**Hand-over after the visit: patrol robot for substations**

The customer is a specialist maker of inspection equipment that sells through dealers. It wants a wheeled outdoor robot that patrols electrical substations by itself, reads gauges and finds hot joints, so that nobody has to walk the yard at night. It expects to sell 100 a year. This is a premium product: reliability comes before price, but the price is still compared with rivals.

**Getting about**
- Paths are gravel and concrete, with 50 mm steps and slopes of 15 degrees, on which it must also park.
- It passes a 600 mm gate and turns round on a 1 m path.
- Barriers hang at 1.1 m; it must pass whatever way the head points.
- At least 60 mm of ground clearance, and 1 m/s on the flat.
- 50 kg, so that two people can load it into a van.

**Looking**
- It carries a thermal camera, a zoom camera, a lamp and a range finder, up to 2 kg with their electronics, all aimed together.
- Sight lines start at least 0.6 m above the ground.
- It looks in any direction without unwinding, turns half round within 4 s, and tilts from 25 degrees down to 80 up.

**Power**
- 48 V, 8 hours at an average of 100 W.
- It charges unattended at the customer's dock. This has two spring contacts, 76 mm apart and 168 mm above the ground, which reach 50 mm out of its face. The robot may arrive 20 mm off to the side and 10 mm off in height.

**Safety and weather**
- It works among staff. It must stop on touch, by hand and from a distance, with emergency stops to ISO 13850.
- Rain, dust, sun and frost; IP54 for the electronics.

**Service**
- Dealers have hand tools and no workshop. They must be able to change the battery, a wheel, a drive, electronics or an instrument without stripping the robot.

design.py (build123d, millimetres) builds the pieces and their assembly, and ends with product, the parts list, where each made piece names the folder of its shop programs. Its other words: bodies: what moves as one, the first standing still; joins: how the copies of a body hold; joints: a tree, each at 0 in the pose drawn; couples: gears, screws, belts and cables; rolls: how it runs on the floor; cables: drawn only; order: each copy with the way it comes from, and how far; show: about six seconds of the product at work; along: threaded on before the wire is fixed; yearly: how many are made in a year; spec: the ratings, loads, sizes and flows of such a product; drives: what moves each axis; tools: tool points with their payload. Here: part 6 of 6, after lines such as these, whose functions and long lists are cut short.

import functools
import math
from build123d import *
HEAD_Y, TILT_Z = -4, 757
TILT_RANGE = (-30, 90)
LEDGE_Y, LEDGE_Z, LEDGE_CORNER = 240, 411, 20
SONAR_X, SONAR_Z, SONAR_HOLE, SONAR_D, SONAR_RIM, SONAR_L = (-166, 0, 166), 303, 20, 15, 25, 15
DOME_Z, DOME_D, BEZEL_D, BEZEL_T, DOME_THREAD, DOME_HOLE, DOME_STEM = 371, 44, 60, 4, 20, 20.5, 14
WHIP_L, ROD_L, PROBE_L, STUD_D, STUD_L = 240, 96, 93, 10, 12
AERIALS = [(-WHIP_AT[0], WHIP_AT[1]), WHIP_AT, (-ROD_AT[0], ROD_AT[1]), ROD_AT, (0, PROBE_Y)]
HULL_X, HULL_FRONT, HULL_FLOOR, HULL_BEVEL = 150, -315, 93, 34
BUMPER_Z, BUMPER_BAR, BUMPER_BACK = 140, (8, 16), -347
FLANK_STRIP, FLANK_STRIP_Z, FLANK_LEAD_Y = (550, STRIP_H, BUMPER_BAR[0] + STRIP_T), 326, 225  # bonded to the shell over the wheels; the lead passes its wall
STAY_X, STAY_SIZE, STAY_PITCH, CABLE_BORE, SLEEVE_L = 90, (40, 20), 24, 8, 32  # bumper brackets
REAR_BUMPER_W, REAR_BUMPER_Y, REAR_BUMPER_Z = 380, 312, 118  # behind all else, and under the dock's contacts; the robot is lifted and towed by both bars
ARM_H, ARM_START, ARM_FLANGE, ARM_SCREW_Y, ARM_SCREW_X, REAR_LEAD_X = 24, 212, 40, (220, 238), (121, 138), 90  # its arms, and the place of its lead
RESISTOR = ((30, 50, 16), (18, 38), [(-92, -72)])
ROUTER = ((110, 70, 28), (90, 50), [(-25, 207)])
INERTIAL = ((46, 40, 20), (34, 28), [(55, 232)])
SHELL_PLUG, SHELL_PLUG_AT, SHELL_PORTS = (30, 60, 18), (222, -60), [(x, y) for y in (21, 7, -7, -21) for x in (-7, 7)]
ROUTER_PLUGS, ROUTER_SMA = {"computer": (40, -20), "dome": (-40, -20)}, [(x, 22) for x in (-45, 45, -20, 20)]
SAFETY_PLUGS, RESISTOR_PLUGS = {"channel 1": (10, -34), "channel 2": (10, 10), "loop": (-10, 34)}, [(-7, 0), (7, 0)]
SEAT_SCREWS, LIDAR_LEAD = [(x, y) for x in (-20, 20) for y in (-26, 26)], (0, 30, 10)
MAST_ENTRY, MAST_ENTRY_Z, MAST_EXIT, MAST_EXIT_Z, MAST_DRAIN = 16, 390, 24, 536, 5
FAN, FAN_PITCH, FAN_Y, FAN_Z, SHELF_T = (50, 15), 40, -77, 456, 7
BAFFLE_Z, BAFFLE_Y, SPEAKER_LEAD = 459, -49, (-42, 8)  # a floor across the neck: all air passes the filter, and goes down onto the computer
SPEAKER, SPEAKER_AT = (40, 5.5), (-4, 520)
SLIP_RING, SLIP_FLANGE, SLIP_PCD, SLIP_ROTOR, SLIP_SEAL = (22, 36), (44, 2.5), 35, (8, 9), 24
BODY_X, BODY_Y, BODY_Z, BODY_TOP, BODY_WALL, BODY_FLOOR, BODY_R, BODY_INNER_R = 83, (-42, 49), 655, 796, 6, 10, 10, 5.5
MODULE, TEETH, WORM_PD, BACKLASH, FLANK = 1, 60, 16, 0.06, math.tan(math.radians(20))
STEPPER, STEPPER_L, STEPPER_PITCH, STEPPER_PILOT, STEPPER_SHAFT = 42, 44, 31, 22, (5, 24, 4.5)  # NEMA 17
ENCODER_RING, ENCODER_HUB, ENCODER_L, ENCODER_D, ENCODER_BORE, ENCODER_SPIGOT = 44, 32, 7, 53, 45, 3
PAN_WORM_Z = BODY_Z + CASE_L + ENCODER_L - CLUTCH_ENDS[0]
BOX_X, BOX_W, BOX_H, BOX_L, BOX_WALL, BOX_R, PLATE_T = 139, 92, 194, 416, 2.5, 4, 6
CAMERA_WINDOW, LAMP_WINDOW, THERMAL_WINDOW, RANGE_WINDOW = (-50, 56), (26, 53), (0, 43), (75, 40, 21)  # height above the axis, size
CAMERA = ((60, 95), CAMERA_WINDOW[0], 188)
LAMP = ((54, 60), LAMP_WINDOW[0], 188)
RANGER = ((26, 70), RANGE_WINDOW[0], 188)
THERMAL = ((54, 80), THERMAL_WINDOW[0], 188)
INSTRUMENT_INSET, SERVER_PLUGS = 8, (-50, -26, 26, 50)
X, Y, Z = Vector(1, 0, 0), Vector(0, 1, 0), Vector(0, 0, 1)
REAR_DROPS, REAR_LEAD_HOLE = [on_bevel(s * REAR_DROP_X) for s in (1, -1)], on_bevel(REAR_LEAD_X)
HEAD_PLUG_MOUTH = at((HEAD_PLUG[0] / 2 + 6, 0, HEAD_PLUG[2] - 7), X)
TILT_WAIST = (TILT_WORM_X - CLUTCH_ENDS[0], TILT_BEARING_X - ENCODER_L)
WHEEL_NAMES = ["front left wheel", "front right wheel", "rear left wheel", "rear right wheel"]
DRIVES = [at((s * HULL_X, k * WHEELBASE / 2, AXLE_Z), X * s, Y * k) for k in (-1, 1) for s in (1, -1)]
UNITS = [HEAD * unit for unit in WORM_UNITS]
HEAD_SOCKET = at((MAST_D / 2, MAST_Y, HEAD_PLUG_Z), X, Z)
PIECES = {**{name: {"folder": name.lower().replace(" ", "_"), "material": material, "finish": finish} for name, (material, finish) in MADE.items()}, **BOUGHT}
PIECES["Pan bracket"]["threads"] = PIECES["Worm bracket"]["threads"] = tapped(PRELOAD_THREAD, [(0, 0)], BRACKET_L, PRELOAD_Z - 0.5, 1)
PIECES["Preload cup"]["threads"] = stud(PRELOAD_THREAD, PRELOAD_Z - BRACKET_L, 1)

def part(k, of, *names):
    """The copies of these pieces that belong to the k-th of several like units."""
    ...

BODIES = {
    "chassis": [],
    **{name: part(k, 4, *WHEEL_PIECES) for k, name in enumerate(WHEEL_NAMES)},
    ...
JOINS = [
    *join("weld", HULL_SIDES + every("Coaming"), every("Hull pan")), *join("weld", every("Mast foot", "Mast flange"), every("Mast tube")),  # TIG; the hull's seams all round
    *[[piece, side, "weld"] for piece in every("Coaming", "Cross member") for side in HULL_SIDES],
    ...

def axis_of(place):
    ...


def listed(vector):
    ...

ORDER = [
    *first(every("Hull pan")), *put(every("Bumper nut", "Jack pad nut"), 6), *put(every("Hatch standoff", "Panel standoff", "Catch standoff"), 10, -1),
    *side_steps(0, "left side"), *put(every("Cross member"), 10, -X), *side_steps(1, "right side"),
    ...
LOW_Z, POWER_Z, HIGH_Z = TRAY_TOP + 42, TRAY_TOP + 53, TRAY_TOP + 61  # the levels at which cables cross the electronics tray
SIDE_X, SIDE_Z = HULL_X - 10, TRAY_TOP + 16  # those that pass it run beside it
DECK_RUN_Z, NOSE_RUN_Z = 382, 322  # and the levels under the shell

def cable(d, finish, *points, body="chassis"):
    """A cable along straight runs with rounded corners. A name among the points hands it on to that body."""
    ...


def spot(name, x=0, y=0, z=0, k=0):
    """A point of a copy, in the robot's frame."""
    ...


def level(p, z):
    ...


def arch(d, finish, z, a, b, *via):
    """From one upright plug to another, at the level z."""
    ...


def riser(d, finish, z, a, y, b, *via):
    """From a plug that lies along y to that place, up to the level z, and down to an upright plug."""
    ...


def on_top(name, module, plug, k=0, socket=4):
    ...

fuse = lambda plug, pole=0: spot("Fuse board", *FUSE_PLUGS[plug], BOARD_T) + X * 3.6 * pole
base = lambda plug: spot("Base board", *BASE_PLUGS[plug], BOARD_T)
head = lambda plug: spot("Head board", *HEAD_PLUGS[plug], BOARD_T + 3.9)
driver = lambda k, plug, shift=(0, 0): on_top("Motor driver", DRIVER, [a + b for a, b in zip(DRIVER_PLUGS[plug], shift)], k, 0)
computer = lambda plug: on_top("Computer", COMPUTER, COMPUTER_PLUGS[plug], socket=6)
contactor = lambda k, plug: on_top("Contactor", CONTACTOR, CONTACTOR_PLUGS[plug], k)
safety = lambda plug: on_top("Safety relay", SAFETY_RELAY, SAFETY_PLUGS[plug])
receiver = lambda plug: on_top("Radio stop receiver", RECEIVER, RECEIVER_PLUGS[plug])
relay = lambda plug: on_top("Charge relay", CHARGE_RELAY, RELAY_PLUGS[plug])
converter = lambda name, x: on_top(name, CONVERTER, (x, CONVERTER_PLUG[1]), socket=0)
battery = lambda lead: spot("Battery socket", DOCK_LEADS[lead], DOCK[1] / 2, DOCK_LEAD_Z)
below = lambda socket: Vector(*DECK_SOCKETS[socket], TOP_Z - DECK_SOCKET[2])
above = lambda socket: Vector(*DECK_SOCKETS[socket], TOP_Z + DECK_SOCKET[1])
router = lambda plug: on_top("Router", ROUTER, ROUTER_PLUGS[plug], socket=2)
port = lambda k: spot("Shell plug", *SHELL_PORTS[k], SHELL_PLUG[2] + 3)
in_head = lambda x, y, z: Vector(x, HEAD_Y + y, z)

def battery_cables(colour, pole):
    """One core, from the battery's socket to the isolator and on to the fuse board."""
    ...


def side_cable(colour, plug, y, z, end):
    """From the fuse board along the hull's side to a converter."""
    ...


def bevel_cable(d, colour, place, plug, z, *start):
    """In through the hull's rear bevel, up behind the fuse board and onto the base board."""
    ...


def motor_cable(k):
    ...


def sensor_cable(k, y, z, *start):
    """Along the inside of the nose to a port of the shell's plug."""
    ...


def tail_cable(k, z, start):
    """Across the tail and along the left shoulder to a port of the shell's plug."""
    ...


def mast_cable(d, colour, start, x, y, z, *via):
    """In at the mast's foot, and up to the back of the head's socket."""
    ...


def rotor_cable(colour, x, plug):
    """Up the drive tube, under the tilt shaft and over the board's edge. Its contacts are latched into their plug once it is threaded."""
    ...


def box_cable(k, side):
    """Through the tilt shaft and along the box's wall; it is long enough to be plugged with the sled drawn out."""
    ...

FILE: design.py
def edge_cable(d, colour, plug, *start):
    """Along a side wall to a plug at the edge of the head's board."""
    end = head(plug)
    x = math.copysign(BODY_X - BODY_WALL - 5, end.X)
    return cable(d, colour, *start, (x, end.Y + 24, start[-1].Z), (x, end.Y, end.Z), end, body="pan body")


def instrument_cable(name, sizes, k, socket):
    a, b = spot(name, 0, 0, -sizes[0][1] - 3), spot("Video server", 0, socket, 3, k)
    return cable(3, "grey", a, a + Y * 30, b - Y * 30, b, body="sensor boxes")


def heater_cable(heater, window, camera):
    tab = spot(heater, 0, window[1] / 2 + 1, -0.5)
    return cable(1.2, "red", tab, (tab.X, spot(camera).Y, tab.Z), body="sensor boxes")


# The 48 V to the drives runs in single cores of 6 mm2 (5.5 across), red and black; the charging plates and the precharge resistor have thinner single cores. Any other cable holds all the cores of its load.
# Cables are tied down every 100 mm. Those to the two drawers, the rear panel and the tail's cover have a loop, so that these come out
# still plugged; ties and loops are left out
# Rails
#   48 V, 15 A rated and 34 A for seconds: battery (30 A fuse) - its socket - isolator - fuse board - 25 A fuse - contactor 1 - contactor 2 - both motor drivers.
#     The base board closes contactor 1 first; the resistor across contactor 2 charges the drivers with 1 A, and 2 follows after half a second.
#   24 V, 5 A: fuse board (5 A) - converter - base board, where each branch has a fuse: head's boxes and logic 2 A, head's motors 2 A, brakes 1.5 A,
#     and 0.5 A each for the two stop channels, shell sensors, rear drop sensors and controller. A capacitor carries the controller while one clears.
#   12 V, 3.6 A: fuse board (5 A) - converter - fuse board (5 A) - computer, which feeds fan, inertial unit, lidar and router; the router feeds the dome camera.
#   5 V and 3.3 V: regulators on the base board and the head board.
#   Charging, 10 A: plates or socket - charge relay (15 A fuse; its diodes keep the plates dead) - the battery's socket. Both inlets are tapped to the fuse board.
#     The base board senses there that the robot is docked or corded, closes the relay, and opens it when the pack is full, cold or hot, and before driving off.
#     The taps also feed the 24 V converter through diodes, so that dock, cord or a service pack wakes a flat robot. The pack reports by CAN.
# Wheel motors, their brakes, Hall sensors and encoders: one hybrid cable each to a channel of the front or rear driver (10 A); CAN from the base board.
# Head plug and slip ring, 17 ways: two for the boxes' 24 V, two for the motors' 24 V, four for their return, eight for Ethernet and one for its screen.
# Pan and tilt steppers: the two drivers of the head board (2 A); ring encoders: its inputs.
# Stop: both buttons and the radio stop lie in the two channels of the safety relay. Its four contacts are separate: contactor 1 and the head's motors
#   in one cable, contactor 2 and the brakes in another. It closes again only by the key, and only if both contactors' mirror contacts show them open.
# Bumper strips: either drops contactor 1, the front one the drivers' forward enable, the rear one their reverse enable. The base board can close it again, to move clear.
# Flank strips: each lies in one channel of the safety relay, in series with the button of its side. After a touch, the robot is dragged clear if the strip is still pressed, as the brakes stay on until then; a stop button is pressed and freed, and then the key is turned.
# Key switch, held at "brake release": opens contactor 1, and passes the brakes' 24 V from the safety relay, so that the robot can be pushed; any stop closes them.
# Ultrasonic sensors, drop sensors and weather probe: base board (RS-485), those of the shell through its plug.  Base board: the computer's RS-485.  Speaker: its amplifier.
# Cameras, lamp, range finder and heaters: the video server of their box; each box has its own Ethernet link, through head board and slip ring to the computer.
CABLES = [
    *battery_cables("red", -1), *battery_cables("black", 1),
    riser(5.5, "red", POWER_Z, fuse("drives", 1), 226, contactor(0, "in"), (-60, 125)), riser(5.5, "black", POWER_Z, fuse("drives", -1), 226, driver(1, 0, (3, -5))),
    arch(5.5, "red", POWER_Z, contactor(0, "out"), contactor(1, "in")), arch(5.5, "black", POWER_Z, driver(1, 0, (-3, -5)), driver(0, 0, (0, -5))),
    arch(5.5, "red", POWER_Z, contactor(1, "out") - Y * 3, driver(0, 0, (0, 5))), arch(5.5, "red", HIGH_Z, contactor(1, "out") + Y * 3, driver(1, 0, (0, 5))),
    *[arch(2.5, "red", LOW_Z, on_top("Precharge resistor", RESISTOR, plug), contactor(1, end) + X * s * 5) for plug, end, s in zip(RESISTOR_PLUGS, ("in", "out"), (-1, -1))],
    *[motor_cable(k) for k in range(4)],
    riser(5, "red", HIGH_Z, spot("Charging socket", z=-20), 222, relay("socket")),
    *[riser(3.5, colour, LOW_Z, spot("Charging plate", k=k), 250, relay(plug)) for k, (colour, plug) in enumerate((("red", "plate +"), ("black", "plate -")))],
    riser(5, "red", POWER_Z, battery(2), 175, relay("battery")), riser(3, "green", LOW_Z, battery(3), 150, base("battery")),
    riser(4.5, "red", HIGH_Z, fuse("taps"), 230, relay("taps")), riser(3, "grey", LOW_Z + 5, fuse("sense"), 218, base("sense")),
    arch(3, "yellow", LOW_Z + 5, base("charge"), relay("coil")),
    side_cable("red", "24 V", 224, SIDE_Z, converter("Converter 24 V", 10)), side_cable("red", "12 V", 229, SIDE_Z, converter("Converter 12 V", -10)),
    side_cable("yellow", "12 V in", 222, SIDE_Z + 8, converter("Converter 12 V", 10)),
    cable(4.5, "yellow", a := fuse("12 V out"), (a.X, 220, a.Z), (-SIDE_X + 20, 220, a.Z), (-SIDE_X + 20, 210, LOW_Z), level(below("supply"), LOW_Z), below("supply")),
    arch(4.5, "yellow", LOW_Z, converter("Converter 24 V", -10), base("supply")), arch(3.5, "yellow", LOW_Z + 5, safety("loop"), below("stop")),
    *[arch(4.5, "yellow", z, safety(plug), base(plug)) for plug, z in (("channel 1", HIGH_Z), ("channel 2", POWER_Z))],
    *[arch(3.5, "yellow", HIGH_Z, base(f"coil {k + 1}"), contactor(k, "coil")) for k in range(2)],
    riser(3.5, "yellow", LOW_Z, spot("Key switch", z=-32), 218, base("key")),
    riser(3.5, "yellow", LOW_Z, Vector(STAY_X, BUMPER_BACK - BUMPER_BAR[0], BUMPER_Z), HULL_FRONT + 25, base("front edge")),
    bevel_cable(3.5, "yellow", REAR_LEAD_HOLE, "rear edge", POWER_Z, a := Vector(REAR_LEAD_X, REAR_BUMPER_Y + BUMPER_BAR[0], REAR_BUMPER_Z), a - Y * 25,
                (REAR_LEAD_HOLE * Pos(0, 0, 22)).position),
    *[bevel_cable(2.5, "grey", place, f"drop {k + 1}", z, spot("Drop sensor", k=k + 2)) for k, (place, z) in enumerate(zip(REAR_DROPS, (LOW_Z - 6, HIGH_Z + 3)))],
    arch(4, "green", POWER_Z, base("CAN"), driver(0, 1)), arch(4, "green", HIGH_Z, driver(0, 2), driver(1, 1)),
    *[arch(d, colour, LOW_Z, base(plug), below(socket)) for d, colour, plug, socket in ((3.5, "grey", "computer", "host"), (4.5, "yellow", "head", "head"), (3.5, "grey", "shell", "shell"))],
    # on the top plate
    arch(4.5, "yellow", DECK_RUN_Z, above("supply"), computer("supply")), arch(3.5, "grey", DECK_RUN_Z, above("host"), computer("RS-485")),
    arch(3, "grey", DECK_RUN_Z - 7, on_top("Inertial unit", INERTIAL, (0, 0)), computer("serial")),
    arch(3.5, "yellow", DECK_RUN_Z - 20, receiver("relay"), above("stop")),
    arch(5, "blue", DECK_RUN_Z, computer("lidar"), spot("Lidar", *LIDAR_LEAD[:2]), (78, 45), (78, -90)),
    arch(5, "blue", DECK_RUN_Z + 22, router("computer"), computer("router")),
    arch(3.5, "black", DECK_RUN_Z + 36, computer("fan"), spot("Fan", FAN[0] / 2 - 1), (45, 0), (45, -45)),
    cable(2.5, "black", computer("speaker"), level(computer("speaker"), DECK_RUN_Z + 33), (SPEAKER_LEAD[0], SPEAKER_AT[0], DECK_RUN_Z + 33), (SPEAKER_LEAD[0], *SPEAKER_AT), spot("Speaker", z=SPEAKER[1])),
    mast_cable(4.5, "yellow", above("head"), 0, -4, -3.5, (0, 45)),
    mast_cable(4, "blue", computer("right box"), -3, 0, 2.5, (-3, 70)), mast_cable(4, "blue", computer("left box"), 3, 5, 2.5, (3, 60)),
    cable(5, "black", a := spot("Slip ring", z=-SLIP_RING[1]), level(a, MAST_EXIT_Z), level(b := (HEAD_SOCKET * HEAD_PLUG_MOUTH).position, MAST_EXIT_Z), b),
    # in the shell: all that leave it are plugged through the tail
    *[sensor_cable(7 - k, plug.Y, NOSE_RUN_Z + 3 * k, plug) for k, plug in enumerate(spot("Sonar", 0, SONAR_D / 2, 4 - SONAR_L, k) for k in range(3))],
    *[sensor_cable(4 - k, HULL_FRONT - 4, NOSE_RUN_Z + 3 * k, spot("Drop sensor", k=k), spot("Drop sensor", z=-9, k=k)) for k in range(2)],
    *[tail_cable(k, 334 + 4 * k, spot("Sonar", 0, SONAR_D / 2, 4 - SONAR_L, k + 3)) for k in range(2)],
    cable(3, "grey", a := spot("Weather probe", z=-STUD_L), level(a, DECK_RUN_Z), (135, 230, DECK_RUN_Z), (port(2).X - 20, 200, 342), level(port(2), 342), port(2)),
    cable(3.5, "grey", a := spot("Shell plug", 0, -SHELL_PLUG[1] / 2 - 3, SHELL_PLUG[2] / 2), (a.X, 205, a.Z), level(above("shell"), a.Z), above("shell")),
    cable(4, "blue", spot("Dome camera", z=BEZEL_T - 2 - DOME_STEM), spot("Dome camera", z=-28), (-180, -270, 338), (-SHELL_PLUG_AT[0], -200, 338),
          (-SHELL_PLUG_AT[0], 210, 338), (-160, 205, 368), level(router("dome"), 368), router("dome")),
    *[cable(3.5, "yellow", a := spot("Stop button", z=-32, k=k), a - Y * 32, (a.X * 0.7, a.Y - 45, z), level(receiver(side + " button"), z), receiver(side + " button"))
      for k, side, z in ((0, "left", DECK_RUN_Z - 12), (1, "right", DECK_RUN_Z + 8))],
    *[cable(3, "yellow", a := spot("Stop button", 0, 5.5, -32, k), (a.X, FLANK_LEAD_Y, a.Z), spot("Flank switch strip", FLANK_LEAD_Y, k=k)) for k in range(2)],
    *[arch(3, "black", DECK_RUN_Z + 4 * (k // 2) - 8, Vector(x, y, LEDGE_Z - STUD_L), on_top("Router", ROUTER, sma, socket=8)) for k, ((x, y), sma) in enumerate(zip(AERIALS, ROUTER_SMA))],
    # in the head
    rotor_cable("yellow", -1.7, "supply"), rotor_cable("blue", 1.7, "data"), box_cable(0, "left"), box_cable(1, "right"),
    edge_cable(3, "black", "pan motor", a := spot("Stepper", 0, STEPPER / 2 + 3, 14 - STEPPER_L), a - Z * 12),
    edge_cable(3, "black", "tilt motor", a := spot("Stepper", 0, STEPPER / 2 + 3, 14 - STEPPER_L, 1), a - Y * 12),
    edge_cable(2.5, "grey", "pan encoder", a := spot("Encoder reader", 0, ENCODER_D / 2, ENCODER_L / 2), a + X * 30),
    cable(2.5, "grey", a := in_head(TILT_WAIST[1], -14, TILT_Z + 20), (head("tilt encoder").X, a.Y, a.Z), level(head("tilt encoder"), a.Z), head("tilt encoder"), body="pan body"),
    instrument_cable("Thermal camera", THERMAL, 0, SERVER_PLUGS[2]), instrument_cable("Zoom camera", CAMERA, 1, SERVER_PLUGS[3]),
    instrument_cable("Lamp", LAMP, 1, SERVER_PLUGS[1]), instrument_cable("Range finder", RANGER, 1, SERVER_PLUGS[0]),
    heater_cable("Thermal window heater", THERMAL_WINDOW, "Thermal camera"), heater_cable("Camera window heater", CAMERA_WINDOW, "Zoom camera"),
]


product = {
    "name": "Wheeled inspection patrol robot",
    "yearly": 100,
    "pieces": PIECES,
    "bodies": BODIES,
    "joins": JOINS,
    "joints": [
        *[{"name": name, "type": "hinge", "on": "chassis", "moves": name, "at": listed(place.position), "axis": [1, 0, 0]} for name, place in zip(WHEEL_NAMES, DRIVES)],
        {"name": "pan", "type": "hinge", "on": "chassis", "moves": "pan body", "at": [0, HEAD_Y, PAN_WORM_Z], "axis": [0, 0, 1]},
        {"name": "tilt", "type": "hinge", "on": "pan body", "moves": "sensor boxes", "at": [0, HEAD_Y, TILT_Z], "axis": [-1, 0, 0], "range": list(TILT_RANGE)},
        *[{"name": name, "type": "hinge", "on": "pan body", "moves": name, "at": listed(unit.position), "axis": listed(axis_of(unit))}
          for name, unit in zip(("pan worm", "tilt worm"), UNITS)],
    ],
    "couples": [{"follows": name + " worm", "drive": name, "ratio": TEETH, "between": [f"Worm-{n}", f"Worm wheel-{n}"]} for n, name in ((1, "pan"), (2, "tilt"))],
    "drives": [
        *[{"joint": name, "by": part(k, 4, "Gearmotor", "Gearmotor shaft"), "rated": 15, "peak": 35, "speed": 450, "brake": True} for k, name in enumerate(WHEEL_NAMES)],
        # through 60:1 at 40% efficiency, a stepper gives 7.2 N m at the pan's speed, 9.6 at the tilt's and 12 at a crawl, or 8 there with a dry mesh; the worm holds without a brake
        {"joint": "pan", "by": part(0, 2, "Stepper", "Stepper shaft"), "rated": 4, "peak": 8, "speed": 60},
        {"joint": "tilt", "by": part(1, 2, "Stepper", "Stepper shaft"), "rated": 6, "peak": 8, "speed": 30},
    ],
    "tools": [{"on": "Box tube-2", "at": [-BOX_X, HEAD_Y - BOX_L / 2, TILT_Z + CAMERA_WINDOW[0]], "payload_kg": 0}],  # its instruments are its whole load
    "rolls": {"along": [0, -1, 0], "wheels": [[name, f"Tyre-{k + 1}"] for k, name in enumerate(WHEEL_NAMES)]},
    "cables": CABLES,
    "order": ORDER,
    "show": [{"move": {"roll": 500}, "seconds": 1.5}, {"move": {"pan": 70, "tilt": 45}, "seconds": 1.5}, {"move": {"pan": -70, "tilt": -20}, "seconds": 2},
             {"move": {"pan": 0, "tilt": 0}, "seconds": 1}, {"move": {"roll": 0}, "seconds": 1.5}],
    "spec": {"size": [537, 690, 854], "grams": 50000, "volts": 48, "watts": 100, "run_hours": 8,
             "hot": {"Thermal window heater-1": 35, "Camera window heater-1": 35}},
}
